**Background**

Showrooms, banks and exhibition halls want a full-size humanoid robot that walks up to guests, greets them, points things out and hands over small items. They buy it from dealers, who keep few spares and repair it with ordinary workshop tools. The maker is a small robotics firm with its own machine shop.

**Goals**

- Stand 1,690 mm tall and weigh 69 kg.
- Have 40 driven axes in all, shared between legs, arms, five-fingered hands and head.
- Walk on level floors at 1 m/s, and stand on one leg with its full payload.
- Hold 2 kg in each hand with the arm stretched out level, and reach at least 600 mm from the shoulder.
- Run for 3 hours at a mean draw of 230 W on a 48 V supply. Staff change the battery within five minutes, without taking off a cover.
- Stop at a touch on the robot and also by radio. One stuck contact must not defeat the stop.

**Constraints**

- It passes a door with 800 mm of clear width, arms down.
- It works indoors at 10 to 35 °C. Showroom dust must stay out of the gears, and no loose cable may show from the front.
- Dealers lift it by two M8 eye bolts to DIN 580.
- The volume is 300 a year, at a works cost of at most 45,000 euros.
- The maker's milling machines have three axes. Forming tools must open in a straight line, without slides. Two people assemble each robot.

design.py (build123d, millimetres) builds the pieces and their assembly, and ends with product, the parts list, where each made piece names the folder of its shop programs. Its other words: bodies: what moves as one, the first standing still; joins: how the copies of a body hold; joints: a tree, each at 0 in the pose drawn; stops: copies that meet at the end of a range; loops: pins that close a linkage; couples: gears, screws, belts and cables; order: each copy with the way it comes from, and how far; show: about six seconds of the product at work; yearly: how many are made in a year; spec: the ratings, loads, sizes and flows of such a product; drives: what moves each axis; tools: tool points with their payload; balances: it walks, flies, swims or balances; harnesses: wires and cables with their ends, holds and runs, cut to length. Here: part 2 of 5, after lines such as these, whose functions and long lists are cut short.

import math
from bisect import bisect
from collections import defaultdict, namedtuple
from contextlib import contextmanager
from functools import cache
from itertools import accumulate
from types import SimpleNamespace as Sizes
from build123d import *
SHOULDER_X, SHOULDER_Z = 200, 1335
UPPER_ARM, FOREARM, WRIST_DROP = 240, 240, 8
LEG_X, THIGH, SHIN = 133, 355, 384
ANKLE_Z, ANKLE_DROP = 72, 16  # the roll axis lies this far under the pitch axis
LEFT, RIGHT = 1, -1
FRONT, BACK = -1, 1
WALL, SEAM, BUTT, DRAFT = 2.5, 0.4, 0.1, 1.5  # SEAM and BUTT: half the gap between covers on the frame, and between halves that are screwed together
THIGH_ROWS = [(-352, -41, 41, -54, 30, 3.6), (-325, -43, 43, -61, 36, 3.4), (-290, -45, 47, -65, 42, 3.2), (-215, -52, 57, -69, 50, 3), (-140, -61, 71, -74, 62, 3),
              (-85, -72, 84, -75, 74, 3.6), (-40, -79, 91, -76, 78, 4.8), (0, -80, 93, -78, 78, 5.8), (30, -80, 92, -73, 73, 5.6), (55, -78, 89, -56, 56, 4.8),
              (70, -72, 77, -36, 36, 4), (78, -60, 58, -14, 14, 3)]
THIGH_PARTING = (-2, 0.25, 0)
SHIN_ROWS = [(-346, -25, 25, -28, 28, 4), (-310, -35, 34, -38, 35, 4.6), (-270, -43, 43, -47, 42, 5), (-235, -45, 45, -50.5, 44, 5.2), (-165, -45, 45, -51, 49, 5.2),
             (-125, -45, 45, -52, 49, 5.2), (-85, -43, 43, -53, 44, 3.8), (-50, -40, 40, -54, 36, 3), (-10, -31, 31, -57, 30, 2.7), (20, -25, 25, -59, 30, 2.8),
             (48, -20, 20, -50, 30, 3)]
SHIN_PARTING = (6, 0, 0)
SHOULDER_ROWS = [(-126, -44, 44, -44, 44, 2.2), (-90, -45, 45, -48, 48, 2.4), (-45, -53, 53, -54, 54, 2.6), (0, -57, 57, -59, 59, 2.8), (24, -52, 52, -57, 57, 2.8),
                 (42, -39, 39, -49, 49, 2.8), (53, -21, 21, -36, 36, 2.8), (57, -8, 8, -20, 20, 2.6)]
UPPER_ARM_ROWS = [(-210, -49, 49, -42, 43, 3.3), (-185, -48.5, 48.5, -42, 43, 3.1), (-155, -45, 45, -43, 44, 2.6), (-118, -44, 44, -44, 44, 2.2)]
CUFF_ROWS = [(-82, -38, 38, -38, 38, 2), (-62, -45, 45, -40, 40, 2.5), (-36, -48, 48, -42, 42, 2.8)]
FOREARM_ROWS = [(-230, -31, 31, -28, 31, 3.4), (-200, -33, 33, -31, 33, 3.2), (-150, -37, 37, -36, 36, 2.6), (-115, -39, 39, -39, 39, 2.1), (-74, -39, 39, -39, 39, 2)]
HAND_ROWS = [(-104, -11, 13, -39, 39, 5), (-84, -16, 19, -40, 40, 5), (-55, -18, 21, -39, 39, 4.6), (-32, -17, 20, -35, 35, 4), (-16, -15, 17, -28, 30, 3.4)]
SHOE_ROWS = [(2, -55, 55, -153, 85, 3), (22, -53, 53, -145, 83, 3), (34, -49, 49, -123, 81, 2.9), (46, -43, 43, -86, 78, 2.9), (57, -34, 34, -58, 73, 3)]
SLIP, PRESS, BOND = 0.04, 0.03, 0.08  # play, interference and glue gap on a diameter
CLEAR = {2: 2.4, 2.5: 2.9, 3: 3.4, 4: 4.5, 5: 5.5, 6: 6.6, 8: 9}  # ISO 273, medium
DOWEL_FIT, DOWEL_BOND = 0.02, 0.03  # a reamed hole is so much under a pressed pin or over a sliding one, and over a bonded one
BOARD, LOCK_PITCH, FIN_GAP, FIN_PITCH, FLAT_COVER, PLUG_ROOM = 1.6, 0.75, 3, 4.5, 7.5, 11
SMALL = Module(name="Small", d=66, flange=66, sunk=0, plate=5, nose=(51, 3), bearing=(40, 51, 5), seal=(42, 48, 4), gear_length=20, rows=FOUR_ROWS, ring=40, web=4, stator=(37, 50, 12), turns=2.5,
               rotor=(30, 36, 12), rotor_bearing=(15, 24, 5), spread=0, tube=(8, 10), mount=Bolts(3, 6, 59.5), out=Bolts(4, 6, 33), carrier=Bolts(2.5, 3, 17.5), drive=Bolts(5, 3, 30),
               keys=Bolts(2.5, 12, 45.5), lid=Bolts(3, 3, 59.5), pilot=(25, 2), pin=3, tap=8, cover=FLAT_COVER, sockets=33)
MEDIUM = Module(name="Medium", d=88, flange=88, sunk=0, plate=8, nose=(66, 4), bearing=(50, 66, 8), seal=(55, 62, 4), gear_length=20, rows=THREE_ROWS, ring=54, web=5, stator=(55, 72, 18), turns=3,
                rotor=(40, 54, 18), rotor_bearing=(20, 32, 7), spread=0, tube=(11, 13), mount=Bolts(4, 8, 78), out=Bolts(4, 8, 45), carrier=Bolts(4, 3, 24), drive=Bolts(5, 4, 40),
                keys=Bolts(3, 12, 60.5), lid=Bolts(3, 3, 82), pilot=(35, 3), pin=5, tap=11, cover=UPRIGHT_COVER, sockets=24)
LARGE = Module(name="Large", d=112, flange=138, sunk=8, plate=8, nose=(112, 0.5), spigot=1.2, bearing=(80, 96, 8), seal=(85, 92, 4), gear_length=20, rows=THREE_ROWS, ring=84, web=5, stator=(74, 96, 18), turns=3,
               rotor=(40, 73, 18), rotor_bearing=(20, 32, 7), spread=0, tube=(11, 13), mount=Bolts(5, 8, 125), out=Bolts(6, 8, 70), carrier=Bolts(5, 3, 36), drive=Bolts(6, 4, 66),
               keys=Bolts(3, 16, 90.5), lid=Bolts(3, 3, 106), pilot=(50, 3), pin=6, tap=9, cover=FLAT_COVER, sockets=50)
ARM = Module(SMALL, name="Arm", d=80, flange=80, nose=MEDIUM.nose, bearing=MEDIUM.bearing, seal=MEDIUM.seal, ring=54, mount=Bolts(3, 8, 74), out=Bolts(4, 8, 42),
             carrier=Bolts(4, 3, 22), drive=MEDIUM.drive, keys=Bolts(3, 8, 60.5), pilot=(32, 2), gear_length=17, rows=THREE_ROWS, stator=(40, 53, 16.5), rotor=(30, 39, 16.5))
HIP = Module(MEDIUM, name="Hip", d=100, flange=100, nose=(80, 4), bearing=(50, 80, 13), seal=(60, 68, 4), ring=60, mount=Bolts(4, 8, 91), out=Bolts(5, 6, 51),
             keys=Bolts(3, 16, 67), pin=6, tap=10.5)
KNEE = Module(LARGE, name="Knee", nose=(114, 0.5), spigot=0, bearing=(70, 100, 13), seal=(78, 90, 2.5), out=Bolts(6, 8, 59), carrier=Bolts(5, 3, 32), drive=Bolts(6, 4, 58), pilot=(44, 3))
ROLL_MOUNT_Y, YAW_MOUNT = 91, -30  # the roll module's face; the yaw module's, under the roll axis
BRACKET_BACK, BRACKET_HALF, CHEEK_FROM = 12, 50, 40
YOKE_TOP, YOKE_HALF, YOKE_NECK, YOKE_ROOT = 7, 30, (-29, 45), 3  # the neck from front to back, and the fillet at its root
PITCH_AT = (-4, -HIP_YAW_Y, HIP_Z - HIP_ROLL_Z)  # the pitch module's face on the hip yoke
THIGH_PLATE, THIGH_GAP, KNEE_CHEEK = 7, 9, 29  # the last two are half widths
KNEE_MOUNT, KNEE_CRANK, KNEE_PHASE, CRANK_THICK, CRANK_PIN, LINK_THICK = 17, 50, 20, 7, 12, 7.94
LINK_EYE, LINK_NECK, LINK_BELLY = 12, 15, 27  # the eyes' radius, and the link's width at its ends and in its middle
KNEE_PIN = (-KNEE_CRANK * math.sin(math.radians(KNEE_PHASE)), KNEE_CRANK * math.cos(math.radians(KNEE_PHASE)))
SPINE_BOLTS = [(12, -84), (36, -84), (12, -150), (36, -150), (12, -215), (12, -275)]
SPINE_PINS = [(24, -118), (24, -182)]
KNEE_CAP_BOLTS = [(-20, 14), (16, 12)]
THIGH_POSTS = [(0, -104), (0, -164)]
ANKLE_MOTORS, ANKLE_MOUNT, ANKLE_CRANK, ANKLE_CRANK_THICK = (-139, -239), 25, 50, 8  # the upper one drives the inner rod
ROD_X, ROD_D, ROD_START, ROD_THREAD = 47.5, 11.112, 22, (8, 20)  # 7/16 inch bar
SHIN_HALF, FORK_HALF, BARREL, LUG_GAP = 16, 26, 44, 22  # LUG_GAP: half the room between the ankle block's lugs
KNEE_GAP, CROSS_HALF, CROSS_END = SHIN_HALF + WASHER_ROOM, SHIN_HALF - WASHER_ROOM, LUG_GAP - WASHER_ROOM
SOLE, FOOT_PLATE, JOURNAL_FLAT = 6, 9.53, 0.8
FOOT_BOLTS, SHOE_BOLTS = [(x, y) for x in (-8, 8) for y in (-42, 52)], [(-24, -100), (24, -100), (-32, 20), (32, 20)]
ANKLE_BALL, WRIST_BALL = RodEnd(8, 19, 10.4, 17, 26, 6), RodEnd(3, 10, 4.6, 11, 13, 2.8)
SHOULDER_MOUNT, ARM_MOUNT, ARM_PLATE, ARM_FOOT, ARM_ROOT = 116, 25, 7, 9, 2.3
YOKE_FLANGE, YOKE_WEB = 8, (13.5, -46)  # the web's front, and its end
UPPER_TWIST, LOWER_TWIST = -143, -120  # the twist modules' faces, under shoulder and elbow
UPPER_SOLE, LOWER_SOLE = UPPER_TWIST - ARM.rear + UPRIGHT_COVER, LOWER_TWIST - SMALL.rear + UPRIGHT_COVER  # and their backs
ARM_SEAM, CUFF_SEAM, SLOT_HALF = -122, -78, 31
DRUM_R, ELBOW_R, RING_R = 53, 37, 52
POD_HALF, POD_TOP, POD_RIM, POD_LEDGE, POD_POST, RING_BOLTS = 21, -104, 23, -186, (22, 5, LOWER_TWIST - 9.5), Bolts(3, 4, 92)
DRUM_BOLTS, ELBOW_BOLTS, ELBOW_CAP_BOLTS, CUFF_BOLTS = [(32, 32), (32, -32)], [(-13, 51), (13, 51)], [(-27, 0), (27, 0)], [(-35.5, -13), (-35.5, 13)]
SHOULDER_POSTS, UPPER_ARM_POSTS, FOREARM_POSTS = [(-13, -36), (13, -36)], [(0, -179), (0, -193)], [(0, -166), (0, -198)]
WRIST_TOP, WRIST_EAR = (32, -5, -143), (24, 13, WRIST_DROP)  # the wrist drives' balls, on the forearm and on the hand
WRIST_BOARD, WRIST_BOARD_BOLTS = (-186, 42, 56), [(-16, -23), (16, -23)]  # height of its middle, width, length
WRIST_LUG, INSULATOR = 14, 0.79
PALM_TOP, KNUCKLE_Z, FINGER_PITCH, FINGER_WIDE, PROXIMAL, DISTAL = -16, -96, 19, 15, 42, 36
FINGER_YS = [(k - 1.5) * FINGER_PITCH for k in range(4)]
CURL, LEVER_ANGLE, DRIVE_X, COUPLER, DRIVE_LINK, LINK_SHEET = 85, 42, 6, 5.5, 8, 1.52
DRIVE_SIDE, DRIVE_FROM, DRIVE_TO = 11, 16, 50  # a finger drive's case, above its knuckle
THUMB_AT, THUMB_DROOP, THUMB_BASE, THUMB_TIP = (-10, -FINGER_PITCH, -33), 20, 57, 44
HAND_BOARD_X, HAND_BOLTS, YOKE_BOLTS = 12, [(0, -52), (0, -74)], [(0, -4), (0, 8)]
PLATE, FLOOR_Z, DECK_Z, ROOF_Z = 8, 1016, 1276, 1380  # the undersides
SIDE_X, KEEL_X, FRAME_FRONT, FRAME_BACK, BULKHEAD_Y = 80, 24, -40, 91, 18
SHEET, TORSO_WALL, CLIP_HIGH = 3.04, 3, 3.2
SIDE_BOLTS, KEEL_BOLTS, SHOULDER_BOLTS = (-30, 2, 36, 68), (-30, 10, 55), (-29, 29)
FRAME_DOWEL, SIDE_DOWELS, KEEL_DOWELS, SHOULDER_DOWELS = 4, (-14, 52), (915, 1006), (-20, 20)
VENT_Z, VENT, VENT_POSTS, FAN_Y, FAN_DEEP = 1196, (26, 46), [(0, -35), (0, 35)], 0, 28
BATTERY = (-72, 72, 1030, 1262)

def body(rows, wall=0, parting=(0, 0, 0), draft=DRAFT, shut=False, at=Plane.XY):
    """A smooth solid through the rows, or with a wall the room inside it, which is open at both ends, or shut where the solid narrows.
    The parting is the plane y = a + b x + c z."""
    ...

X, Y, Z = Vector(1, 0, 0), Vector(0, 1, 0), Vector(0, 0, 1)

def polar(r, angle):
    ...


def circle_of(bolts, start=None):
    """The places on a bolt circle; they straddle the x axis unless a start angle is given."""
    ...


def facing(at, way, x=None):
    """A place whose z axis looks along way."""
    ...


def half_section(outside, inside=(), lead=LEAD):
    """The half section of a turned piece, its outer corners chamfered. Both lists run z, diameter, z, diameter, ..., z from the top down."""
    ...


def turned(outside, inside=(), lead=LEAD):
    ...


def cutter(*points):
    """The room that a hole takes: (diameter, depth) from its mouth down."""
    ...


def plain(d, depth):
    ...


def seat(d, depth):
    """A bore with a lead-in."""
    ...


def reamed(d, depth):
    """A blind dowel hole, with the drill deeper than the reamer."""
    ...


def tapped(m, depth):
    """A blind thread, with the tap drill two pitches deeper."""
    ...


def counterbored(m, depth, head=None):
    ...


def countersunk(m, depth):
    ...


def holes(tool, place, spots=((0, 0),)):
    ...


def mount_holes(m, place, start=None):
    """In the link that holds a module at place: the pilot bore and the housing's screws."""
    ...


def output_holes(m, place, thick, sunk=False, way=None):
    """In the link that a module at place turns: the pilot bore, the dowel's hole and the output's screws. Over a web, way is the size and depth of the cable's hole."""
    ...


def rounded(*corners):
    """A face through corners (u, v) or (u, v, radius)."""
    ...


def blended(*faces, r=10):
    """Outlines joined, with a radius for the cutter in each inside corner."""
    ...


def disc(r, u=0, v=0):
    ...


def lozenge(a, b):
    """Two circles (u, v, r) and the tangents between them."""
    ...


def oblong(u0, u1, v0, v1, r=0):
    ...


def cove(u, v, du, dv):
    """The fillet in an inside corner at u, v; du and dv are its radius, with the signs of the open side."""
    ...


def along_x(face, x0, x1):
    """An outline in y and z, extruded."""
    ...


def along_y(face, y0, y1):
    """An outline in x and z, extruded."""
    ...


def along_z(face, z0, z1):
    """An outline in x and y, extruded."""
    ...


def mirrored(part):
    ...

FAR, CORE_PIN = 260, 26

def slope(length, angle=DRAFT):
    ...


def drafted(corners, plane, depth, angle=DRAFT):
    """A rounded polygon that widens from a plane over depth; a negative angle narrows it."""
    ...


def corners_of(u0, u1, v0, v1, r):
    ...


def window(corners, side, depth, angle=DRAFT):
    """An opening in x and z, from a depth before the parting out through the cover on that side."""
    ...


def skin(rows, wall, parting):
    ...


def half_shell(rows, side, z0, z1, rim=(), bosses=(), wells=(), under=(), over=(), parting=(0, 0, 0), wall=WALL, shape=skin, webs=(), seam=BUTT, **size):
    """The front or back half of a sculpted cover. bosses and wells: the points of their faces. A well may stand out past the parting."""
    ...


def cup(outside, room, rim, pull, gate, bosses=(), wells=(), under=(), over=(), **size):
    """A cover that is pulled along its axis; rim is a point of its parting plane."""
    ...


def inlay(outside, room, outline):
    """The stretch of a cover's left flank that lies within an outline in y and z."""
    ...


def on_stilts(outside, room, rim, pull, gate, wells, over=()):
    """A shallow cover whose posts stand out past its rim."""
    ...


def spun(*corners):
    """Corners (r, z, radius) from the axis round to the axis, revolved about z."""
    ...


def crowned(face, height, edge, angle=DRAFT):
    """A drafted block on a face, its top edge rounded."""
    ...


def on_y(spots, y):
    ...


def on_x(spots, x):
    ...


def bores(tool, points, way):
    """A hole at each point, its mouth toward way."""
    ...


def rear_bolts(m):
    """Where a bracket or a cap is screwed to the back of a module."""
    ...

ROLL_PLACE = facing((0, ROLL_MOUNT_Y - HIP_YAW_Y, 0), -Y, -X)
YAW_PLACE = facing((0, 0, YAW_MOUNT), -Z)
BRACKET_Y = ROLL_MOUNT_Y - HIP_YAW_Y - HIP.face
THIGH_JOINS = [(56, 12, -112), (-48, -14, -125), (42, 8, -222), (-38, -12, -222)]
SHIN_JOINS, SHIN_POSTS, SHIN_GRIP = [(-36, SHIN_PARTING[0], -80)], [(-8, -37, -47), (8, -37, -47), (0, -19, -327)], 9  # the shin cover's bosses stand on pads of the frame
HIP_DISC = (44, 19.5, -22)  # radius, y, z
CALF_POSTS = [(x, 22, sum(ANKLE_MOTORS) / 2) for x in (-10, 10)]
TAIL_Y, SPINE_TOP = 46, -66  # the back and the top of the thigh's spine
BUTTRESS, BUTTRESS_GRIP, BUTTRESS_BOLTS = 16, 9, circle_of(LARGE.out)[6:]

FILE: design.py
def make_hip_bracket():
    """Turned by the roll module. The yaw module stands on its shelf, between two cheeks that run round it from the back."""
    shelf, front, half, r = YAW_MOUNT - HIP.plate, BRACKET_Y - BRACKET_BACK, BRACKET_HALF, HIP.d / 2
    with BuildPart() as piece:
        add(along_z(blended(disc(r + 7, 0, 5), oblong(-half, half, 0, BRACKET_Y), r=24), shelf, 34))
        add(along_x(rounded((-70, YAW_MOUNT), (-30, YAW_MOUNT), (-30, YAW_MOUNT + 16, 6), (front, 20, 10), (front, 40), (-70, 40)), -70, 70), mode=Mode.SUBTRACT)
        add([along_z(face, YAW_MOUNT, 40) for face in (disc(r + 0.5), oblong(-CHEEK_FROM, CHEEK_FROM, 0, front, 10))], mode=Mode.SUBTRACT)
        add(along_y(oblong(-70, 70, 26, 40) - oblong(-half, half, 0, 34, 8), 0, BRACKET_Y), mode=Mode.SUBTRACT)
        add(along_z(oblong(-half, half, -60, -40.5), shelf, shelf + 4.2), mode=Mode.SUBTRACT)  # room for the lifted thigh
        add(mount_holes(HIP, YAW_PLACE) + output_holes(HIP, ROLL_PLACE * Rot(0, 0, 90), BRACKET_BACK), mode=Mode.SUBTRACT)
    return piece.part


def make_left_hip_yoke():
    """Hangs under the yaw module, and holds the pitch module by its flange."""
    top, (x, y, z) = YAW_MOUNT - HIP.face, PITCH_AT
    under = top - YOKE_TOP
    with BuildPart() as piece:
        add(along_z(oblong(-YOKE_HALF, YOKE_HALF, *YOKE_NECK, 22), under, top))
        add(along_x(blended(disc(70, y, z), oblong(*YOKE_NECK, z, top), r=20), x, x + LARGE.plate))
        add([along_y(cove(side * x, under, -side * YOKE_ROOT, -YOKE_ROOT), *YOKE_NECK) for side in (LEFT, RIGHT)])
        add(along_x(oblong(-6, 6, top - 23, under - YOKE_ROOT - 0.5, 5), x, x + LARGE.plate), mode=Mode.SUBTRACT)  # the cable's way
        add(mount_holes(LARGE, facing(PITCH_AT, X)) + output_holes(HIP, facing(YAW_PLACE.position, -Z, Y), YOKE_TOP, way=(12, 17)), mode=Mode.SUBTRACT)
    return piece.part


def make_right_hip_yoke():
    return mirrored(make_left_hip_yoke())


def thigh_side(side):
    """What both thigh plates share: the ribbed beam down to the knee's cheek, with the seat of its needle bearing."""
    beam = rounded((-60, -30), (-44, -250), (-34, -THIGH + 12), (-18, -THIGH - 24, 18), (22, -THIGH - 24, 18), (22, -THIGH + 62), (TAIL_Y, -172), (TAIL_Y, -30))
    x = lambda *values: sorted(side * v for v in values)
    with BuildPart() as piece:
        add(along_x(beam, *x(THIGH_GAP, KNEE_CHEEK)))
        add(along_x(oblong(-80, 80, -75, 0), *x(THIGH_GAP + THIGH_PLATE + (side > 0), 40)), mode=Mode.SUBTRACT)
        add(along_x(oblong(-80, 80, -400, -THIGH + 66), *x(0, KNEE_GAP)), mode=Mode.SUBTRACT)
        for pocket in (((-49, -84, 10), (2, -84, 10), (2, -176, 10), (-43, -176, 10)), ((-42, -184, 10), (2, -184, 10), (2, -272, 10), (-35, -272, 10)),
                       ((9, -95, 10), (40, -95, 10), (40, -140, 10), (9, -140, 10)), ((9, -161, 10), (41, -161, 10), (32, -204, 10), (9, -204, 10))):
            add(along_x(rounded(*pocket), *x(THIGH_GAP + 5, 40)), mode=Mode.SUBTRACT)
        add([facing((at, 0, -THIGH), way) * seat(22 - DOWEL_FIT, KNEE_CHEEK - KNEE_GAP) for at, way in zip(x(KNEE_GAP, KNEE_CHEEK), (-X, X))], mode=Mode.SUBTRACT)  # HK1612
        add(bores(plain(3, KNEE_CHEEK - KNEE_GAP), [(side * KNEE_CHEEK, y, z - THIGH) for y, z in KNEE_CAP_BOLTS], X * side), mode=Mode.SUBTRACT)
    return piece.part


def make_left_thigh_frame():
    """The inner plate, on the pitch module's output, with the guard round the knee crank.
    The spine runs on under the crank as a buttress, which brings the leg's sideways moment to two of the flange's screws."""
    inside, place = -THIGH_GAP - THIGH_PLATE, facing((-THIGH_GAP - THIGH_PLATE - LARGE.face, 0, 0), X)
    with BuildPart() as piece:
        add(thigh_side(-1))
        add(along_x(disc(70), inside, -THIGH_GAP))
        add(along_x((disc(70) - disc(66.5)) & oblong(-80, 80, -30, 80), -THIGH_GAP, THIGH_GAP - 1))
        add(along_x(rounded((3, SPINE_TOP), (TAIL_Y, SPINE_TOP), (TAIL_Y, -172), (22, -284, 6), (3, -284, 6)), -THIGH_GAP, THIGH_GAP))
        add(output_holes(LARGE, place, THIGH_PLATE, sunk=True), mode=Mode.SUBTRACT)
        add(along_x(rounded((3, SPINE_TOP), (TAIL_Y, SPINE_TOP), (TAIL_Y, -5, 8), (15, -5, 5), (3, -15, 5)), inside + LARGE.pilot[1] + 0.5, inside + BUTTRESS))
        add(along_y(cove(inside + BUTTRESS, SPINE_TOP, YOKE_ROOT, YOKE_ROOT), 3, TAIL_Y))
        add(holes(counterbored(LARGE.out.m, BUTTRESS, BUTTRESS - BUTTRESS_GRIP), place * Pos(0, 0, LARGE.face + BUTTRESS), BUTTRESS_BOLTS), mode=Mode.SUBTRACT)
        add(bores(tapped(6, 15), on_x(SPINE_BOLTS, THIGH_GAP), X) + bores(reamed(6 - DOWEL_FIT, 6.5), on_x(SPINE_PINS, THIGH_GAP), X), mode=Mode.SUBTRACT)
        add(bores(tapped(3, 7.5), on_y(THIGH_POSTS, TAIL_Y), Y), mode=Mode.SUBTRACT)
    return piece.part


def make_left_thigh_plate():
    """The outer plate, which holds the knee module on the hip's axis."""
    with BuildPart() as piece:
        add(thigh_side(1))
        add(along_x(disc(70), THIGH_GAP, KNEE_MOUNT))
        add(mount_holes(KNEE, facing((KNEE_MOUNT, 0, 0), -X)), mode=Mode.SUBTRACT)
        add(bores(counterbored(6, KNEE_CHEEK - THIGH_GAP, 7), on_x(SPINE_BOLTS, KNEE_CHEEK), X), mode=Mode.SUBTRACT)
        add(bores(seat(6 + DOWEL_FIT, 5), on_x(SPINE_PINS, THIGH_GAP), -X), mode=Mode.SUBTRACT)
    return piece.part


def make_right_thigh_frame():
    return mirrored(make_left_thigh_frame())


def make_right_thigh_plate():
    return mirrored(make_left_thigh_plate())


def make_knee_crank(pin=CRANK_PIN):
    """The link's pin is cut from the solid, and ground."""
    with BuildPart() as piece:
        add(along_z(lozenge((0, 0, 39), (-KNEE_CRANK, 0, 12)), KNEE.face, KNEE.face + CRANK_THICK))
        add(output_holes(KNEE, Pos(), CRANK_THICK, sunk=True), mode=Mode.SUBTRACT)
        add(Pos(-KNEE_CRANK, 0, KNEE.face + CRANK_THICK) * turned((9, pin, -1)))
    return piece.part


def make_knee_link():
    """Widest in the middle, against buckling."""
    edge = [(0, LINK_NECK / 2), (55, LINK_NECK / 2, 100), (115, LINK_BELLY / 2, 100)]
    edge += [(THIGH - x, *rest) for x, *rest in edge[::-1]]
    with BuildPart() as piece:
        add(along_z(blended(rounded(*edge, *[(x, -y, *rest) for x, y, *rest in edge[::-1]]), disc(LINK_EYE), disc(LINK_EYE, THIGH), r=12), 0, LINK_THICK))
        add(holes(plain(14 + DOWEL_FIT, LINK_THICK), Pos(0, 0, LINK_THICK), [(0, 0), (THIGH, 0)]), mode=Mode.SUBTRACT)
    return piece.part


def make_left_shin_frame():
    """Knee lever, a barrel for each ankle module, two pads for the cover, and the ankle's fork, in one piece."""
    outer, pads = ANKLE_MOUNT + ARM.plate, [rounded((0, z + 4 - 2 * y), (y, z + 4), (y, z - 4), (0, z - 4 + 2 * y)) for _, y, z in SHIN_POSTS[1:]]
    with BuildPart() as piece:
        beam = rounded((-15, 0), (-28, -110), (-28, -262), (-13, -334, 20), (-13, -SHIN - 13, 12.9), (13, -SHIN - 13, 12.9), (13, -320, 20), (22, -262), (22, -110), (16, -54, 20), (16, -40), (12, 0))
        add(along_x(blended(beam, lozenge((0, 0, 17), (*KNEE_PIN, 11)), *pads, *(disc(BARREL, 0, z) for z in ANKLE_MOTORS)), -SHIN_HALF, SHIN_HALF))
        flare = [(SHIN_HALF, -337), (SHIN_HALF, -343, 10), (FORK_HALF, -353, 6), (FORK_HALF, -400)]
        add(along_x(beam, -FORK_HALF, FORK_HALF) & along_y(rounded(*flare, *[(-x, *rest) for x, *rest in flare[::-1]]), -20, 20))
        for side, z in zip((-1, 1), ANKLE_MOTORS):
            place = facing((side * ANKLE_MOUNT, 0, z), X * side)
            add(place * along_z(disc(BARREL), -ANKLE_MOUNT - SHIN_HALF, ARM.plate))
            add([place * plain(ARM.d + 0.6, 2 * outer), *mount_holes(ARM, place)], mode=Mode.SUBTRACT)
        add(along_y(oblong(-LINK_THICK - 1.2, 1.3, -16, 70, 5), -40, 40), mode=Mode.SUBTRACT)  # the knee link's slot
        add(along_y(oblong(-SHIN_HALF, SHIN_HALF, -420, -SHIN + 27, 10), -20, 20), mode=Mode.SUBTRACT)
        add([along_x(lozenge(*ends), -outer, outer) for ends in (((-3, -66, 11), (-3, -79, 12)), ((-2, -297, 9.5), (-1, -313, 7.5)))], mode=Mode.SUBTRACT)
        add(bores(seat(16 + DOWEL_BOND, 2 * SHIN_HALF), [(SHIN_HALF, 0, 0)], X) + bores(seat(12 + DOWEL_BOND, 2 * SHIN_HALF), [(SHIN_HALF, *KNEE_PIN)], X), mode=Mode.SUBTRACT)
        add(bores(seat(14 - DOWEL_FIT, 2 * FORK_HALF), [(FORK_HALF, 0, -SHIN)], X), mode=Mode.SUBTRACT)  # HK1010
        add(bores(tapped(3, 7.5), CALF_POSTS, Y), mode=Mode.SUBTRACT)
        add([facing((x, 20, z), Y) * counterbored(3, 20 - y, 20 - y - SHIN_GRIP) for x, y, z in SHIN_POSTS], mode=Mode.SUBTRACT)
    return piece.part


def make_right_shin_frame():
    return mirrored(make_left_shin_frame())


def make_ankle_crank():
    with BuildPart() as piece:
        add(along_z(lozenge((0, 0, 26.5), (ANKLE_CRANK, 0, 10)), ARM.face, ARM.face + ANKLE_CRANK_THICK))
        add(output_holes(ARM, Pos(), ANKLE_CRANK_THICK, sunk=True), mode=Mode.SUBTRACT)
        add(Pos(ANKLE_CRANK, 0, ARM.face + ANKLE_CRANK_THICK) * plain(8, ANKLE_CRANK_THICK), mode=Mode.SUBTRACT)
    return piece.part


def tapped_bar(d, length, m, depth, lead=0.2):
    with BuildPart() as piece:
        revolve(half_section((length, d, 0), lead=lead), Axis.Z)
        add(bores(tapped(m, depth), [(0, 0, length)], Z) + bores(tapped(m, depth), [(0, 0, 0)], -Z), mode=Mode.SUBTRACT)
    return piece.part


def make_long_ankle_rod():
    return tapped_bar(ROD_D, SHIN + ANKLE_MOTORS[0] - 2 * ROD_START, *ROD_THREAD, 0)


def make_short_ankle_rod():
    return tapped_bar(ROD_D, SHIN + ANKLE_MOTORS[1] - 2 * ROD_START, *ROD_THREAD, 0)


def make_heel_shaft():
    return tapped_bar(14 + PRESS, 2 * ROD_X - ANKLE_BALL.length, 8, 15)


def make_ankle_cross():
    half, end = CROSS_HALF, CROSS_END
    with BuildPart() as piece:
        add(along_x(rounded((-end, -27, 3), (end, -27, 3), (end, -4, 3), (8, 12, 8), (-13, 12, 8), (-13, -6, 3), (-end, -6, 3)), -half, half))
        add(bores(seat(10 + DOWEL_BOND, 2 * half), [(half, 0, 0)], X) + bores(seat(10 + DOWEL_BOND, 2 * end), [(0, -end, -ANKLE_DROP)], -Y), mode=Mode.SUBTRACT)
        add(bores(plain(5, 13), [(0, -13, 0)], -Y) + bores(plain(5, half), [(half, 0, -ANKLE_DROP)], X), mode=Mode.SUBTRACT)  # the set screws
    return piece.part


def make_ankle_block():
    """Stands on the foot plate: two lugs for the roll pin, and the tower of the heel shaft."""
    base, roll = SOLE + FOOT_PLATE, ANKLE_Z - ANKLE_DROP
    with BuildPart() as piece:
        add(along_x(rounded((-50, base), (62, base), (62, ANKLE_Z + 12, 11), (39, ANKLE_Z + 12, 10), (36, roll + 12, 3), (LUG_GAP, roll + 12, 2), (LUG_GAP, roll - 21, 5), (-LUG_GAP, roll - 21, 5),
                            (-LUG_GAP, roll + 12, 2), (-32, roll + 12, 2), (-32, roll - 14, 5), (-50, roll - 24, 4)), -CROSS_HALF, CROSS_HALF))
        add(bores(seat(14 - DOWEL_FIT, 100), [(0, -32, roll)], -Y), mode=Mode.SUBTRACT)  # HK1010
        add(bores(seat(14 - DOWEL_FIT, 2 * CROSS_HALF), [(CROSS_HALF, ANKLE_CRANK, ANKLE_Z)], X), mode=Mode.SUBTRACT)
        add(bores(tapped(6, 13), [(x, y, base) for x, y in FOOT_BOLTS], -Z), mode=Mode.SUBTRACT)
    return piece.part


def make_foot_plate():
    with BuildPart() as piece:
        add(along_z(oblong(-43, 43, -142, 74, 42), 0, FOOT_PLATE))
        add(bores(countersunk(6, FOOT_PLATE), FOOT_BOLTS, -Z) + bores(plain(CLEAR[3], FOOT_PLATE), SHOE_BOLTS, -Z), mode=Mode.SUBTRACT)
    return piece.part


def make_sole():
    with BuildPart() as piece:
        add(along_z(oblong(-54, 54, -152, 84, 48), 0, SOLE))
        add(bores(plain(8, SOLE), SHOE_BOLTS, -Z), mode=Mode.SUBTRACT)
        add([along_z(lozenge((x, y, 7.5), (-x, y, 7.5)), 0, SOLE) for x, y in FOOT_BOLTS[:2]], mode=Mode.SUBTRACT)  # sole and plate are changed as one
    return piece.part


def joint_ball(size):
    with BuildPart() as piece:
        Sphere(size.ball / 2 - 0.03)
        Cylinder(size.neck / 2, size.length)
        Cylinder(size.ball, size.length, mode=Mode.INTERSECT)
        Cylinder(size.bore / 2 + 0.06, size.length, mode=Mode.SUBTRACT)
    return piece.part


def rod_end(size, *steps):
    """An eye about z, and its shank along x: steps as for a turned piece."""
    with BuildPart() as piece:
        Cylinder(size.eye / 2, size.width)
        Box(steps[-1] + 0.5, size.eye / 2.6, size.width, align=(Align.MIN, Align.CENTER, Align.CENTER))
        add(Rot(0, 90, 0) * turned(steps))
        Sphere(size.ball / 2, mode=Mode.SUBTRACT)
    return piece.part


def thin_nut():
    with BuildPart() as piece:
        with BuildSketch():
            RegularPolygon(6.5, 6, major_radius=False)
            Circle(4, mode=Mode.SUBTRACT)
        extrude(amount=4)
    return piece.part


# ---------------------------------------------------------------- leg covers
def hip_cap():
    """Hides the plugs on the back of the roll and the yaw module."""
    outside = spun((44, -2), (43.9, WALL), (37.5, WALL), (35, 33, 18))
    room = spun((35.3, -3), (32.6, 33 - WALL, 18 - WALL))
    notch = drafted(corners_of(-9, 9, -60, -20, 2), Plane.XY.offset(12), -14, 5)
    return cup(outside, room, (0, 0, 0), Z, X, under=[notch], over=holes(cutter((4.4, 0), (3.4, 70)), Pos(0, 0, 69), rear_bolts(MEDIUM)))


def hip_drum():
    """The stepped drum over the pitch module, with a hood for its cables. Its z axis points away from the flange."""
    def drum(wall):
        steps = spun((70 - wall, -3 - wall), (69.4 - wall, 17 - wall, 1), (66.6 - wall, 19 - wall, 1), (66 - wall, 37 - wall, 1), (63.2 - wall, 39 - wall, 1), (62.4 - wall, 59.5 - wall, 6 - wall))
        return steps + crowned(Pos(0, 0, -3 - wall) * oblong(wall - 29, 29 - wall, wall - 16, 80 - wall, 14 - wall), 69.5, 6 - wall)

    vents = [drafted(corners_of(x - 1.6, x + 1.6, -46, -22, 1.4), Plane.XY.offset(53), 45, 0.6) for x in range(-21, 22, 7)]
    return cup(drum(0), drum(WALL), (0, 0, 0), Z, (X + 2 * Y).normalized(), wells=[(*spot, -LARGE.back - LARGE.plate) for spot in rear_bolts(LARGE)], over=vents)


def thigh_cover(side):
    """Silver in front and on the outside, dark behind and on the inside; both are cut away round the hip."""
    hip = [(-110, -84), (-52, -84, 8), (8, -38, 80), (36, 30, 40), (46, 100), (-110, 100)] if side == FRONT else [(-110, -12), (-4, -12, 20), (34, 40, 20), (46, 100), (-110, 100)]
    over, hole = [window(hip, side, -40)], along_x(disc(*HIP_DISC), 50, FAR)
    if side == FRONT:
        sunk = lambda corners, depth: window(corners, side, 30) - skin(tuple(THIGH_ROWS), depth, THIGH_PARTING)
        over.append(sunk([(-29, -380), (29, -380), (29, -290), (36, -150), (30, 0), (-46, 0), (-42, -150), (-29, -290)], 0.5))  # the front panel between the two creases
        over.append(sunk([(-28, -380), (28, -380), (25, -274, 14), (-25, -274, 14)], 1.2))  # the scoop over the knee
        over.append(window([(-25, -380), (25, -380), (21, -298, 17), (-21, -298, 17)], side, 30))
        return half_shell(THIGH_ROWS, side, -334, 74, [(44, -334), (BUTT, -320)], THIGH_JOINS, under=[hole], over=over, parting=THIGH_PARTING, d=5.3)
    drum = along_x(rounded((-60, -92), (34, -76, 50), (74, -20, 50), (76, 30), (-60, 30)), -120, -22)
    crank = window(corners_of(-46, -28, -250, -204, 4), side, 38)  # the upper ankle crank lies here when the knee is folded
    return half_shell(THIGH_ROWS, side, -320, 74, wells=THIGH_JOINS + on_y(THIGH_POSTS, TAIL_Y), under=[drum, hole], parting=THIGH_PARTING,
                      over=[*over, crank, along_x(rounded((13, -330), (18, -298), (30, -240, 40), (58, -205), (170, -200), (170, -400), (13, -400)), -90, 90)])


def hip_disc():
    """The dark disc over the knee module, bonded into the thigh's back."""
    return inlay(skin(tuple(THIGH_ROWS), 0, THIGH_PARTING), skin(tuple(THIGH_ROWS), WALL, THIGH_PARTING), disc(HIP_DISC[0] - BOND, *HIP_DISC[1:]))

def knee_cap():
    """The dark cheek at each side of the knee; the shin's cable crosses the axis under the outer one."""
    rim = KNEE_CHEEK + 6.5
    face = Plane.YZ.offset(rim - 0.5) * rounded((-40, 19, 4), (-12, -33, 16), (20, -33, 16), (24, 33, 4))
    return on_stilts(crowned(face, 0.5 + WALL, 1.5), None, (rim, 0, 0), X, Z, on_x(KNEE_CAP_BOLTS, KNEE_CHEEK))


def shin_front():
    crank = along_x(rounded((20, ANKLE_MOTORS[1] + 54), (2, ANKLE_MOTORS[1] + 42), (-8, ANKLE_MOTORS[1] + 10, 40), (-4, ANKLE_MOTORS[1] - 58, 4), (20, ANKLE_MOTORS[1] - 66)), -60, 60)
    panel = window([(-9, -360), (9, -360), (19, -200), (19, -100), (8, 50), (-8, 50), (-19, -100), (-19, -200)], FRONT, 15) - skin(tuple(SHIN_ROWS), 0.5, SHIN_PARTING)  # between the two creases
    return half_shell(SHIN_ROWS, FRONT, -342, 44, [(BUTT, -48), (28, -40, 15), (50, 22, 30), (50.5, 44)], SHIN_JOINS + SHIN_POSTS, under=[crank], over=[panel], parting=SHIN_PARTING)


def calf():
    """Round the upper ankle module, open behind the knee and where the crank swings."""
    hollow = along_x(rounded((10, -40), (14, -52), (36, -110), (170, -112), (170, 0), (10, 0)), -70, 70)
    crank, web = window([(-70, -230), (-28, -230), (-28, -60), (-70, -60)], BACK, 18, 0.6), drafted(corners_of(-50, -22, -189.8, -188.2, 0.5), Plane.XZ, -50, 0.6)
    corner = along_x(rounded((14, -230), (14, -199), (40, -184), (170, -180), (170, -230)), 28, 70)
    return half_shell(SHIN_ROWS, BACK, -198, -48, wells=SHIN_JOINS + CALF_POSTS, over=[hollow, crank, corner], parting=SHIN_PARTING, webs=[web])


def shoe():
    opening = drafted(corners_of(-31, 31, -52, 65, 22), Plane.XY.offset(38), 60)
    upper = along_z(oblong(-80, 80, -180, 110), 19, 90) - body(SHOE_ROWS, 0.5, draft=0)  # set back from the welt
    toe_seam = drafted(corners_of(-70, 70, -80.6, -79.4, 0.4), Plane.XY.offset(19), 70, 0.6) - body(SHOE_ROWS, 1.1, draft=0)
    return cup(body(SHOE_ROWS, parting=(0, 0, 0), draft=0), body(SHOE_ROWS, WALL, draft=0, shut=True), (0, 0, SOLE), Z, X, [(x, y, SOLE + FOOT_PLATE) for x, y in SHOE_BOLTS], over=[opening, upper, toe_seam])


# ================================================================ arms
YOKE_FACE = SHOULDER_MOUNT + MEDIUM.face - SHOULDER_X
ARM_OUTSIDE = ARM_MOUNT + SMALL.face + ARM_PLATE
SHOULDER_JOINS, UPPER_ARM_JOINS, FOREARM_JOINS = on_y([(-39.8, -81), (38, -70)], 0), on_y([(-35, -152), (36.5, -162)], 0), on_y([(-11, -153), (-9, -214.5)], 0)
RIB_Y, SPINE_Y = 30, 22
WEB_BOLTS, BARREL_BOLTS = circle_of(MEDIUM.out)[3:5], rear_bolts(SMALL)[::3]


def make_shoulder_ring():
    """The black ring between chest and shoulder."""
    with BuildPart() as piece:
        revolve(half_section((17, 2 * RING_R, 0), (17, 78, 14, 80, 0), 1), Axis.Z)
        add(holes(counterbored(3, 17, 12), Pos(0, 0, 17), circle_of(RING_BOLTS, 0)), mode=Mode.SUBTRACT)
    return piece.part


def make_shoulder_yoke():
    """On the pitch module's output; holds the roll module. A thick web takes the pitch torque from the flange round that module, and two of the flange's screws pass through it."""
    back, (web, end) = ARM_MOUNT + ARM.plate, YOKE_WEB
    plate = blended(disc(49), oblong(YOKE_FACE, 0, -18, 18), oblong(YOKE_FACE, YOKE_FACE + YOKE_FLANGE, -24, 24), r=5)
    with BuildPart() as piece:
        add(along_x(rounded((-29, -29, 28), (16, -29, 16), (back, -24), (back, 24), (16, 29, 16), (-29, 29, 28)), YOKE_FACE, YOKE_FACE + YOKE_FLANGE))
        add(along_y(plate, ARM_MOUNT, back))
        add(along_y((plate & oblong(YOKE_FACE, -35, -50, 50)) - disc(ARM.d / 2 + 0.5) - oblong(end, 0, -18.5, 18.5, 6), web, ARM_MOUNT))
        add(mount_holes(ARM, facing((0, ARM_MOUNT, 0), Y, Z)) + output_holes(MEDIUM, facing((YOKE_FACE - MEDIUM.face, 0, 0), X, -Y), YOKE_FLANGE), mode=Mode.SUBTRACT)
        add(holes(plain(CLEAR[4], end - YOKE_FACE), facing((end, 0, 0), X, -Y), WEB_BOLTS) + bores(plain(3, ARM.plate), on_y(DRUM_BOLTS, back), Y), mode=Mode.SUBTRACT)
    return piece.part


def twist_bracket(m, sole, head, half, foot):
    """An angle from a crosswise module's output to the back of the twist module under it."""
    inside, top = ARM_OUTSIDE - ARM_PLATE, sole + ARM_FOOT
    with BuildPart() as piece:
        add(along_y(blended(disc(head), oblong(-half, half, sole, 0)), inside, ARM_OUTSIDE))
        add(along_z(blended(foot.face(), oblong(-half, half, 0, ARM_OUTSIDE), r=3), sole, top))
        add(along_x(cove(inside, top, -ARM_ROOT, ARM_ROOT), -half, half))
        add(along_z(disc(25.5), sole, top), mode=Mode.SUBTRACT)
        add(holes(plain(CLEAR[3], ARM_FOOT), Pos(0, 0, top), rear_bolts(m)), mode=Mode.SUBTRACT)
        add(along_y(oblong(-4, 4, top + 5, top + 25, 3.5), inside, ARM_OUTSIDE), mode=Mode.SUBTRACT)  # the cable's way
        add(output_holes(m, facing((0, ARM_MOUNT, 0), Y, Z), ARM_PLATE), mode=Mode.SUBTRACT)
    return piece.part


def make_shoulder_bracket():
    with BuildPart() as piece:
        add(twist_bracket(ARM, UPPER_SOLE, 28, 24, disc(34)))
        add(bores(plain(3, ARM_PLATE), on_y(SHOULDER_POSTS, ARM_OUTSIDE), Y), mode=Mode.SUBTRACT)
    return piece.part


def make_elbow_bracket():
    ears = [(y, x) for x, y in CUFF_BOLTS]
    with BuildPart() as piece:
        add(twist_bracket(SMALL, LOWER_SOLE, 32, 14, disc(34) + oblong(-17, 17, -39, 0, 4)))
        add(bores(plain(3, ARM_PLATE), on_y(ELBOW_CAP_BOLTS, ARM_OUTSIDE), Y), mode=Mode.SUBTRACT)
        add(holes(plain(CLEAR[3], ARM_FOOT), Pos(0, 0, LOWER_SOLE + ARM_FOOT), ears), mode=Mode.SUBTRACT)
    return piece.part


def make_left_upper_arm_frame():
    """From the twist module's output down to the elbow module."""
    top, outer = UPPER_TWIST - ARM.face, ARM_MOUNT + SMALL.plate
    with BuildPart() as piece:
        add(along_z(rounded((-26, -25, 18), (outer, -25), (outer, RIB_Y), (-26, RIB_Y, 18)), top - ARM_PLATE, top))
        add(along_x(blended(disc(36, 0, -UPPER_ARM), oblong(-25, RIB_Y, -UPPER_ARM, top)), ARM_MOUNT, outer))
        add(along_y(cove(ARM_MOUNT, top - ARM_PLATE, -ARM_ROOT, -ARM_ROOT), -25, RIB_Y))
        add(along_y(oblong(-8, outer, -198, -175.5), 23.5, RIB_Y))  # carries the cover
        add(mount_holes(SMALL, facing((ARM_MOUNT, 0, -UPPER_ARM), X)) + output_holes(ARM, facing((0, 0, UPPER_TWIST), -Z), ARM_PLATE), mode=Mode.SUBTRACT)
        add(bores(plain(3, RIB_Y - 23.5), on_y(UPPER_ARM_POSTS, RIB_Y), Y), mode=Mode.SUBTRACT)
        add(bores(plain(CLEAR[3], SMALL.plate), [(outer, y, z - UPPER_ARM) for y, z in ELBOW_BOLTS], X), mode=Mode.SUBTRACT)
    return piece.part


def make_right_upper_arm_frame():
    return mirrored(make_left_upper_arm_frame())


def make_forearm_frame():
    """A flange on the twist module's output, and a spine that ends in the wrist's fork."""
    top = LOWER_TWIST - SMALL.face
    with BuildPart() as piece:
        add(along_z(oblong(-22, 22, -SPINE_Y, SPINE_Y, 15), top - ARM_PLATE, top))
        add(along_x(rounded((-SPINE_Y, top), (-SPINE_Y, -216), (-15, -228, 10), (-15, -FOREARM - 5), (15, -FOREARM - 5), (15, -228, 10), (SPINE_Y, -216), (SPINE_Y, top)), -4, 4))
        add(along_x(oblong(-9, 9, -260, -FOREARM + 16, 3), -4, 4), mode=Mode.SUBTRACT)
        add([along_x(oblong(4, 17, -150, top - ARM_PLATE, 3), -4, 4), along_z(disc(SMALL.tube[1] / 2 + 4), top - ARM_PLATE - 3.2, top)], mode=Mode.SUBTRACT)  # the cable's way
        add(output_holes(SMALL, facing((0, 0, LOWER_TWIST), -Z, -Y), ARM_PLATE), mode=Mode.SUBTRACT)
        add(bores(seat(7.5 - DOWEL_FIT, 8), [(4, *WRIST_TOP[1:])], X) + bores(seat(4 - DOWEL_FIT, 30), [(0, 15, -FOREARM)], Y), mode=Mode.SUBTRACT)
        add(bores(plain(3, 8), [(4, y, z + WRIST_BOARD[0]) for y, z in WRIST_BOARD_BOLTS], X) + bores(tapped(3, 7.5), on_y(FOREARM_POSTS, SPINE_Y), Y), mode=Mode.SUBTRACT)
        add([Rot(0, 0, turn) * facing(POD_POST, X) * tapped(3, 6.5) for turn in (0, 180)], mode=Mode.SUBTRACT)
    return piece.part


def make_wrist_post():
    return tapped_bar(7.5 + DOWEL_FIT, 2 * WRIST_TOP[0] - WRIST_BALL.length, 3, 8)


def make_wrist_cross():
    with BuildPart() as piece:
        add(along_y(oblong(-8.9, 8.9, -WRIST_DROP - 5, 5, 2), -8.9, 8.9))
        add(bores(seat(4.03, 17.8), [(0, 8.9, 0)], Y) + bores(seat(4.03, 17.8), [(8.9, 0, -WRIST_DROP)], X), mode=Mode.SUBTRACT)
    return piece.part


def make_wrist_yoke():
    """The hand's flange: two lugs for the cross, and an ear for each wrist drive."""
    x, y, z = WRIST_EAR
    front = y + WRIST_BALL.length / 2
    with BuildPart() as piece:
        add(along_z(oblong(-WRIST_LUG, WRIST_LUG, -10, front + 6), PALM_TOP, PALM_TOP + 4))
        for side in (LEFT, RIGHT):
            add(along_x(oblong(-6, 6, PALM_TOP, 5), *sorted((side * 9, side * WRIST_LUG))))
            add(along_y(rounded(*[(side * u, *rest) for u, *rest in ((5, PALM_TOP), (WRIST_LUG, PALM_TOP), (x + 7.5, z + 4, 4), (x - 2.5, z + 4, 4), (5, PALM_TOP + 4, 3))]), front, front + 6))
        add(bores(seat(4 - DOWEL_FIT, 2 * WRIST_LUG), [(WRIST_LUG, 0, 0)], X) + bores(plain(3, 6), [(x, front + 6, z), (-x, front + 6, z)], Y), mode=Mode.SUBTRACT)
        add(holes(counterbored(3, 4, 2), Pos(0, 0, PALM_TOP + 4), YOKE_BOLTS), mode=Mode.SUBTRACT)
        add(along_z(oblong(-5, 5, 15, 40, 4), PALM_TOP, 0), mode=Mode.SUBTRACT)  # the cable's way
    return piece.part


def make_wrist_board():
    return flat_board(*WRIST_BOARD[1:], WRIST_BOARD_BOLTS)


def make_wrist_insulator():
    """Keeps the board's underside off the spine."""
    return flat_board(*WRIST_BOARD[1:], WRIST_BOARD_BOLTS, INSULATOR)


def flat_board(wide, long, bolts, thick=BOARD):
    with BuildPart() as piece:
        with BuildSketch():
            RectangleRounded(wide, long, 3)
            with Locations(*bolts):
                Circle(1.6, mode=Mode.SUBTRACT)
        extrude(amount=thick)
    return piece.part


def wrist_drive_case():
    with BuildPart() as piece:
        add(rod_end(WRIST_BALL, 68, 12, 62, 20, 10))
        add(along_x(disc(3.05), 18, 68), mode=Mode.SUBTRACT)
    return piece.part


# ---------------------------------------------------------------- arm covers
def shoulder_drum():
    """Turns with the yoke and fills the slot over the shoulder. Its z axis is the arm's y."""
    depth = ARM_MOUNT + SLOT_HALF - 1
    outside, room = spun((DRUM_R, -depth - 2), (DRUM_R - 1, 0, 1)), spun((DRUM_R - WALL, -depth - 3), (DRUM_R - 1 - WALL, -WALL))
    inboard = along_y(rounded((-38, -depth - 1), (-32, 2), (-31, 45), (-99, 45), (-99, -depth - 1)), -99, 99)
    return cup(outside, room, (0, 0, -depth), Z, X, over=[Pos(0, 0, 40) * cutter((ARM.d + 3.5, 0), (ARM.d + 1.5, 45)), inboard, *holes(cutter((4.2, 0), (3.4, 45)), Pos(0, 0, 40), DRUM_BOLTS)])


def shoulder_cover(side):
    slot = drafted([(-80, -74), (0, -74), (0, -26), (80, -26), (80, 80), (-80, 80)], Plane.XZ.offset(-side * SLOT_HALF), side * 40)
    screws = dict(bosses=SHOULDER_JOINS) if side == FRONT else dict(wells=SHOULDER_JOINS + on_y(SHOULDER_POSTS, ARM_OUTSIDE))
    return half_shell(SHOULDER_ROWS, side, ARM_SEAM + 1, 70, under=[slot], **screws)


def upper_arm_cover(side):
    end = -UPPER_ARM + ELBOW_R + 2
    if side == BACK:
        return half_shell(UPPER_ARM_ROWS, side, end, ARM_SEAM - 1, wells=UPPER_ARM_JOINS + on_y(UPPER_ARM_POSTS, RIB_Y))
    arch = along_x(rounded((-6, end - 10), (-8, end), (-46, end + 42), (-170, end + 46), (-170, end - 14)), -80, 80)
    return half_shell(UPPER_ARM_ROWS, side, end, ARM_SEAM - 1, bosses=UPPER_ARM_JOINS, over=[arch])


def elbow_cover():
    """The black barrel round the elbow module, with a neck for its plugs."""
    rim = ARM_MOUNT - 0.4

    def barrel(wall):
        with BuildSketch(Plane((rim + 1 + wall, 0, 0), -Y, -X)) as outline:
            Circle(ELBOW_R + 0.6 - wall)
            Rectangle(44 - 2 * wall, 100, align=(Align.CENTER, Align.MIN))
            fillet(vertices().filter_by_position(Axis.Y, 20, 50), 6 + wall)
            fillet(vertices().filter_by_position(Axis.Y, 90, 110), 10)
        return crowned(outline.sketch.face(), 70, 6.5 - wall, 1)

    top = along_y(rounded((40, 74), (-18, 72), (-46, 48), (-99, 46), (-99, 150), (40, 150)), -60, 60)
    return cup(barrel(0), barrel(WALL), (rim, 0, 0), -X, -Z, on_x(ELBOW_BOLTS, rim), on_x(BARREL_BOLTS, ARM_MOUNT + SMALL.back), over=[top], d=5.4)


def elbow_cap():
    start = ARM_OUTSIDE - ARM_PLATE
    outside, room = (Rot(0, 90, 0) * spun((ELBOW_R + 0.6 - w, start - 2 - w), (ELBOW_R - w, start + 15.5 - w, 7 - w)) for w in (0, WALL))
    notch = drafted(corners_of(-15, 15, -60, -20, 2), Plane.YZ.offset(start + 12.4), -16)
    return cup(outside, room, (start, 0, 0), X, Z, wells=on_x(ELBOW_CAP_BOLTS, ARM_OUTSIDE), under=[notch])


def cuff():
    keep = along_x(rounded((-FAR, -53), (-42, -53), (-10, -39.5), (FAR, -39.5), (FAR, -FAR), (-FAR, -FAR)), -FAR, FAR)
    shape = cup(body(CUFF_ROWS, draft=0), body(CUFF_ROWS, WALL, draft=0), (0, 0, 0), -Z, Y, [(side * x, y, LOWER_SOLE) for x, y in CUFF_BOLTS for side in (LEFT, RIGHT)],
                over=[along_z(disc(60), -150, CUFF_SEAM + 0.5)])
    return shape._replace(keep=keep)


def forearm_cover(side):
    screws = dict(bosses=FOREARM_JOINS) if side == FRONT else dict(wells=FOREARM_JOINS + on_y(FOREARM_POSTS, SPINE_Y), d=9)
    notch = rounded((-side, -240), (side * POD_HALF, -240), (side * POD_HALF, POD_TOP, 12), (-side, POD_TOP + 0.3))
    ledges = [window(corners_of(*sorted((k * (POD_RIM - 3), k * 50)), POD_LEDGE - 0.7, POD_LEDGE + 0.7, 0.5), side, POD_HALF - 3, 0.6) for k in (LEFT, RIGHT)]
    return half_shell(FOREARM_ROWS, side, -222, CUFF_SEAM - 1, under=[along_x(notch, POD_RIM, 60), along_x(notch, -60, -POD_RIM)], webs=ledges, **screws)


def forearm_pod():
    """The dark cover over a wrist drive; one screw draws it onto the ledges of the forearm's halves."""
    def block(wall):
        half = POD_HALF - 2 * BUTT - wall
        return crowned(Plane.YZ.offset(POD_RIM - 2 - wall) * oblong(-half, half, -260, POD_TOP - 2 * BUTT - wall, 12.2 - wall), 26, 10 - wall, 0.6)

    end = along_y(rounded((10, -223), (38, -222), (50, -210), (99, -208), (99, -300), (10, -300)), -60, 60)
    return on_stilts(block(0), block(WALL), (POD_RIM, 0, 0), X, Y, [POD_POST], [end])._replace(under=[Pos(0, 0, LOWER_TWIST + 57) * cutter((69, 0), (69, 58), (40, 60))])


# ================================================================ hands
# A finger hangs along -z from its knuckle and curls about y, toward -x.
LEVER_PIN = (DRIVE_X, slope(DRIVE_X, LEVER_ANGLE))
ANCHOR, TIP_PIN = polar(COUPLER, 180 - LEVER_ANGLE), polar(COUPLER, LEVER_ANGLE)
COUPLER_LENGTH = math.dist(ANCHOR, (TIP_PIN[0], TIP_PIN[1] - PROXIMAL))
DRIVE_PINS = [DRIVE_TO - 4 - 2 * k for k in range(5)]  # motor, and the ends and wiper of the position track
HAND_BOARD_Z, PRINTED, DRIVE_HOLE = -55, 0.2, 1.1  # PRINTED: the gap round a drive that is bonded into its pocket; the holes for its pins allow for that


def pin_hole(d, x=0, z=0, half=50):
    return along_y(disc(d / 2, x, z), -half, half)


def phalanx(outline, wide):
    with BuildPart() as piece:
        add(along_y(outline, -wide / 2, wide / 2))
        fillet([edge for face in piece.faces().filter_by(Axis.Y) for edge in face.edges()], 3.5)
    return piece.part


def knuckled(outline, slot_to):
    """A phalanx with the knuckle's bore, and the forked lever for its drive's link."""
    with BuildPart() as piece:
        add(phalanx(outline, FINGER_WIDE))
        add(along_y(lozenge((0, 0, 6), (*LEVER_PIN, 3.2)), -6, 6))
        add([along_y(oblong(-7 if slot_to < -20 else -12, 14, slot_to, 14) - oblong(6.5, 20, -99, -12), -2.5, 2.5), pin_hole(3.2), pin_hole(2, *LEVER_PIN)], mode=Mode.SUBTRACT)
    return piece.part


def make_finger_base():
    with BuildPart() as piece:
        add(knuckled(lozenge((0, 0, 9), (0, -PROXIMAL, 8)), -PROXIMAL))
        with BuildSketch(Plane.XZ):  # the anchor axle passes through
            SlotArc(Edge.make_circle(COUPLER, start_angle=178 - LEVER_ANGLE, end_angle=182 - LEVER_ANGLE + CURL), 2.6)
        extrude(amount=9, both=True, mode=Mode.SUBTRACT)
        add([along_y(disc(10.5), -2.5, 2.5), along_y(oblong(-12, 12, -60, -PROXIMAL + 9), -4.3, 4.3), pin_hole(2, 0, -PROXIMAL)], mode=Mode.SUBTRACT)
    return piece.part


def make_finger_tip():
    with BuildPart() as piece:
        add(phalanx(lozenge((0, 0, 8), (-2, 6 - DISTAL, 6)), FINGER_WIDE - 0.6))
        for side in (1, -1):  # the tongue between the cheeks of the finger's base
            add(along_y(disc(8.5) + oblong(-12, 0, -9.6, 0), *sorted((side * 4, side * 9))), mode=Mode.SUBTRACT)
        add([along_y(oblong(-10, 10, -7.5, 10), -1, 1), pin_hole(2.2), pin_hole(2, *TIP_PIN)], mode=Mode.SUBTRACT)
    return piece.part


def make_finger_link():
    with BuildPart() as piece:
        with BuildSketch():
            Rectangle(COUPLER_LENGTH, 2.6, align=(Align.MIN, Align.CENTER))
            with Locations((0, 0), (COUPLER_LENGTH, 0)):
                Circle(2.3)
                Circle(1.1, mode=Mode.SUBTRACT)
        extrude(amount=LINK_SHEET)
    return piece.part


def make_drive_link():
    with BuildPart() as piece:
        with BuildSketch():
            SlotCenterPoint((DRIVE_LINK / 2, 0), (0, 0), 4.6)
            with Locations((0, 0), (DRIVE_LINK, 0)):
                Circle(1.1, mode=Mode.SUBTRACT)
        extrude(amount=LINK_SHEET)
    return piece.part


def make_thumb_tip():
    return knuckled(lozenge((0, 0, 9.5), (-2, 7 - THUMB_TIP, 7)), -10)


THUMB_PLACE = Rot(THUMB_DROOP, 0, 0) * facing((0, -THUMB_BASE, 0), Y, Z)  # the thumb's knuckle, from the swing axis


def swing_blade(gap=0):
    return oblong(-6 - gap, 6 + gap, -1.5 - gap, 1.5 + gap, 0.5 + gap)


def make_thumb_base():
    """Swings about z on the steel blade of its drive's output, which is bedded in its slot with epoxy, and holds the thumb's own drive."""
    half = DRIVE_SIDE / 2 + PRINTED
    with BuildPart() as piece:
        add(THUMB_PLACE * phalanx(rounded((-9, -9, 8), (14, -9, 10), (14, THUMB_BASE - 2, 4), (-4, THUMB_BASE - 2, 4), (-11, 26, 30)), 21))
        Cylinder(9, 26)
        add(along_z(disc(40), 13, 40), mode=Mode.SUBTRACT)
        add([THUMB_PLACE * tool for tool in (along_y(oblong(-20, 20, -20, DRIVE_FROM - 3), -FINGER_WIDE / 2 - 0.3, FINGER_WIDE / 2 + 0.3), pin_hole(3), pin_hole(3, 7.7, 2.4),
                                             along_z(oblong(DRIVE_X - half, DRIVE_X + half, -half, half), 0, DRIVE_TO))], mode=Mode.SUBTRACT)
        add(along_z(rounded((-3, -11), (3, -11), (3, -4), (12, 6), (12, 12), (-12, 12), (-12, 6), (-3, -4)), -1, 8), mode=Mode.SUBTRACT)  # the lead's way
        add([along_z(swing_blade(PRINTED), -13, -6), along_z(disc(1.6), 8, 13)], mode=Mode.SUBTRACT)
    return piece.part


def hand_split(x0, x1):
    return along_x(oblong(-60, 60, KNUCKLE_Z + 13, PALM_TOP - 6), x0, x1)


def make_left_palm():
    (tx, ty, tz), half, top = THUMB_AT, DRIVE_SIDE / 2 + PRINTED, KNUCKLE_Z + DRIVE_TO
    with BuildPart() as piece:
        add(body(HAND_ROWS, draft=0))
        add(hand_split(HAND_BOARD_X, 40), mode=Mode.SUBTRACT)
        add(along_x(oblong(-22, 26, top + 3, PALM_TOP - 8, 4), -13, 13), mode=Mode.SUBTRACT)  # the plugs' room
        for y in FINGER_YS:
            add([along_x(oblong(y - half, y + half, KNUCKLE_Z + DRIVE_FROM - 2 * PRINTED, top), DRIVE_X - DRIVE_SIDE / 2, 13), along_x(oblong(y - 2.5, y + 2.5, KNUCKLE_Z, top), DRIVE_X - 2.5, 30),
                 along_x(oblong(y - FINGER_WIDE / 2 - 0.3, y + FINGER_WIDE / 2 + 0.3, -120, KNUCKLE_Z + 13.5), -30, 30)], mode=Mode.SUBTRACT)
        add(Pos(tx, ty, tz) * (spun((10, -13.5), (40, -25.5), (40, 13.4)) & along_z(rounded((-50, -50), (11.2, -50), (11.2, 11.2, 10), (-50, 11.2)), -40, 40)), mode=Mode.SUBTRACT)
        add(along_z(lozenge((tx, ty, 7), (2, -8, 9)), tz + 13.4, tz + 17))  # the bridge over the thumb
        add([along_x(oblong(ty - 5 - PRINTED, ty + 5 + PRINTED, tz - 44 - PRINTED, tz - 13), -30, tx + 5), along_x(oblong(ty - 1, ty + 1, top - 14, top - 2), tx, 13)], mode=Mode.SUBTRACT)  # the swing drive
        add([pin_hole(3, 0, KNUCKLE_Z), pin_hole(2, ANCHOR[0], KNUCKLE_Z + ANCHOR[1]), along_z(disc(1.5, tx, ty), tz, 0), along_z(oblong(-5, 5, 15, 25, 4), -30, 0)], mode=Mode.SUBTRACT)
        add(holes(plain(2.3, 9), Pos(0, 0, PALM_TOP), YOKE_BOLTS) + bores(plain(2.3, 10), on_x(HAND_BOLTS, HAND_BOARD_X), X), mode=Mode.SUBTRACT)
    return piece.part


def make_left_hand_cover():
    top = HAND_BOARD_X + BOARD
    with BuildPart() as piece:
        add(body(HAND_ROWS, draft=0) & along_x(oblong(-60, 60, KNUCKLE_Z + 13.3, PALM_TOP - 6.3), HAND_BOARD_X, 40))
        add(body(HAND_ROWS, 1.6, draft=0).cut(*(along_x(disc(4.2, y, z), top, 40) for y, z in HAND_BOLTS)), mode=Mode.SUBTRACT)
        add(bores(cutter((6, 0), (6, 10), (3.2, 10), (3.2, 13)), on_x(HAND_BOLTS, top + 12), X), mode=Mode.SUBTRACT)
    return piece.part


def make_right_palm():
    return mirrored(make_left_palm())


def make_right_hand_cover():
    return mirrored(make_left_hand_cover())


def make_hand_board():
    with BuildPart() as piece:
        with BuildSketch():
            add(rounded((-32, -26, 3), (32, -26, 3), (32, 10, 3), (22, 31, 3), (-22, 31, 3), (-32, 10, 3)))
            with Locations(*[(y, z - HAND_BOARD_Z) for y, z in HAND_BOLTS]):
                Circle(1.6, mode=Mode.SUBTRACT)
            with Locations(*[(y, KNUCKLE_Z + z - HAND_BOARD_Z) for y in (*FINGER_YS, -FINGER_PITCH, FINGER_PITCH) for z in DRIVE_PINS]):
                Circle(DRIVE_HOLE / 2, mode=Mode.SUBTRACT)
        extrude(amount=BOARD)
    return piece.part


def finger_drive_case():
    half = DRIVE_SIDE / 2
    with BuildPart() as piece:
        add(along_z(oblong(DRIVE_X - half, DRIVE_X + half, -half, half, 1.5), DRIVE_FROM, DRIVE_TO))
        add(along_z(disc(2.05, DRIVE_X), DRIVE_FROM, DRIVE_FROM + 22), mode=Mode.SUBTRACT)
    return piece.part


def pinned(case, start):
    """A drive with its five solder pins up to the hand board."""
    with BuildPart() as piece:
        add([case, *(along_x(disc(0.4, 0, z), start, HAND_BOARD_X + BOARD + 0.5) for z in DRIVE_PINS)])
    return piece.part


def finger_drive_rod():
    with BuildPart() as piece:
        add([along_z(disc(2), 0, 24), along_y(oblong(-2, 2, -2.2, 2.5, 1), -2.2, 2.2)])
        add([pin_hole(2), along_y(oblong(-3, 3, -3, 2.6), -0.9, 0.9)], mode=Mode.SUBTRACT)  # the clevis
    return piece.part


def swing_drive_case():
    x, z = THUMB_AT[0], THUMB_AT[2] - KNUCKLE_Z
    return pinned(along_z(oblong(x - 5, x + 5, -5, 5, 1.5), z - 44, z - 14) - along_z(disc(1.55, x), z - 20, z), x + 4)


def swing_drive_shaft():
    with BuildPart() as piece:
        add([along_z(disc(1.5), -19.9, -13), along_z(swing_blade(), -13, -6)])
    return piece.part


# ================================================================ torso frame
FLOOR_TOP, DECK_TOP, ROOF_TOP = FLOOR_Z + PLATE, DECK_Z + PLATE, ROOF_Z + PLATE
SIDE_MID, KEEL_MID, SHOULDER_MID = SIDE_X + PLATE / 2, KEEL_X + PLATE / 2, SHOULDER_MOUNT + PLATE / 2
PELVIS_MID, PELVIS_FRONT, FRONT_PLATE_Y = ROLL_MOUNT_Y - PLATE, ROLL_MOUNT_Y - 2 * PLATE, FRAME_FRONT - SHEET
SIDE_SPOTS = [(side * SIDE_MID, y) for side in (LEFT, RIGHT) for y in SIDE_BOLTS]
KEEL_SPOTS = [(side * KEEL_MID, y) for side in (LEFT, RIGHT) for y in KEEL_BOLTS] + [(x, PELVIS_MID) for x in (-62, -42, 42, 62)]
SHOULDER_SPOTS = [(side * SHOULDER_MID, y) for side in (LEFT, RIGHT) for y in SHOULDER_BOLTS]
PELVIS_PINS, SIDE_PINS, SHOULDER_PINS = ([(side * x, y) for side in (LEFT, RIGHT) for y in ys] for x, ys in ((52, [PELVIS_MID]), (SIDE_MID, SIDE_DOWELS), (SHOULDER_MID, SHOULDER_DOWELS)))
ROOF_SPOTS = [(y, ROOF_Z + PLATE / 2) for y in (-20, 20)]
FAN_SPOTS = [(FAN_Y + y, VENT_Z + z) for y, z in ((-16, -16), (16, 16))]
LATCH_SPOTS, BATTERY_BACK = [(x, z + PLATE / 2) for z in (DECK_Z, FLOOR_Z) for x in (-30, 30)], 122
GUIDE, GUIDE_PLAY, GUIDE_ZS, GUIDE_BOLTS = 12, 0.2, (FLOOR_TOP + 11, BATTERY[3]), (44, 76)  # the battery's rails: side of their section, heights, screws along y

# Bought boxes: what they are, grams and size. The two screws through their ears lie along x.
Unit = namedtuple("Unit", "sold_as grams wide long high")
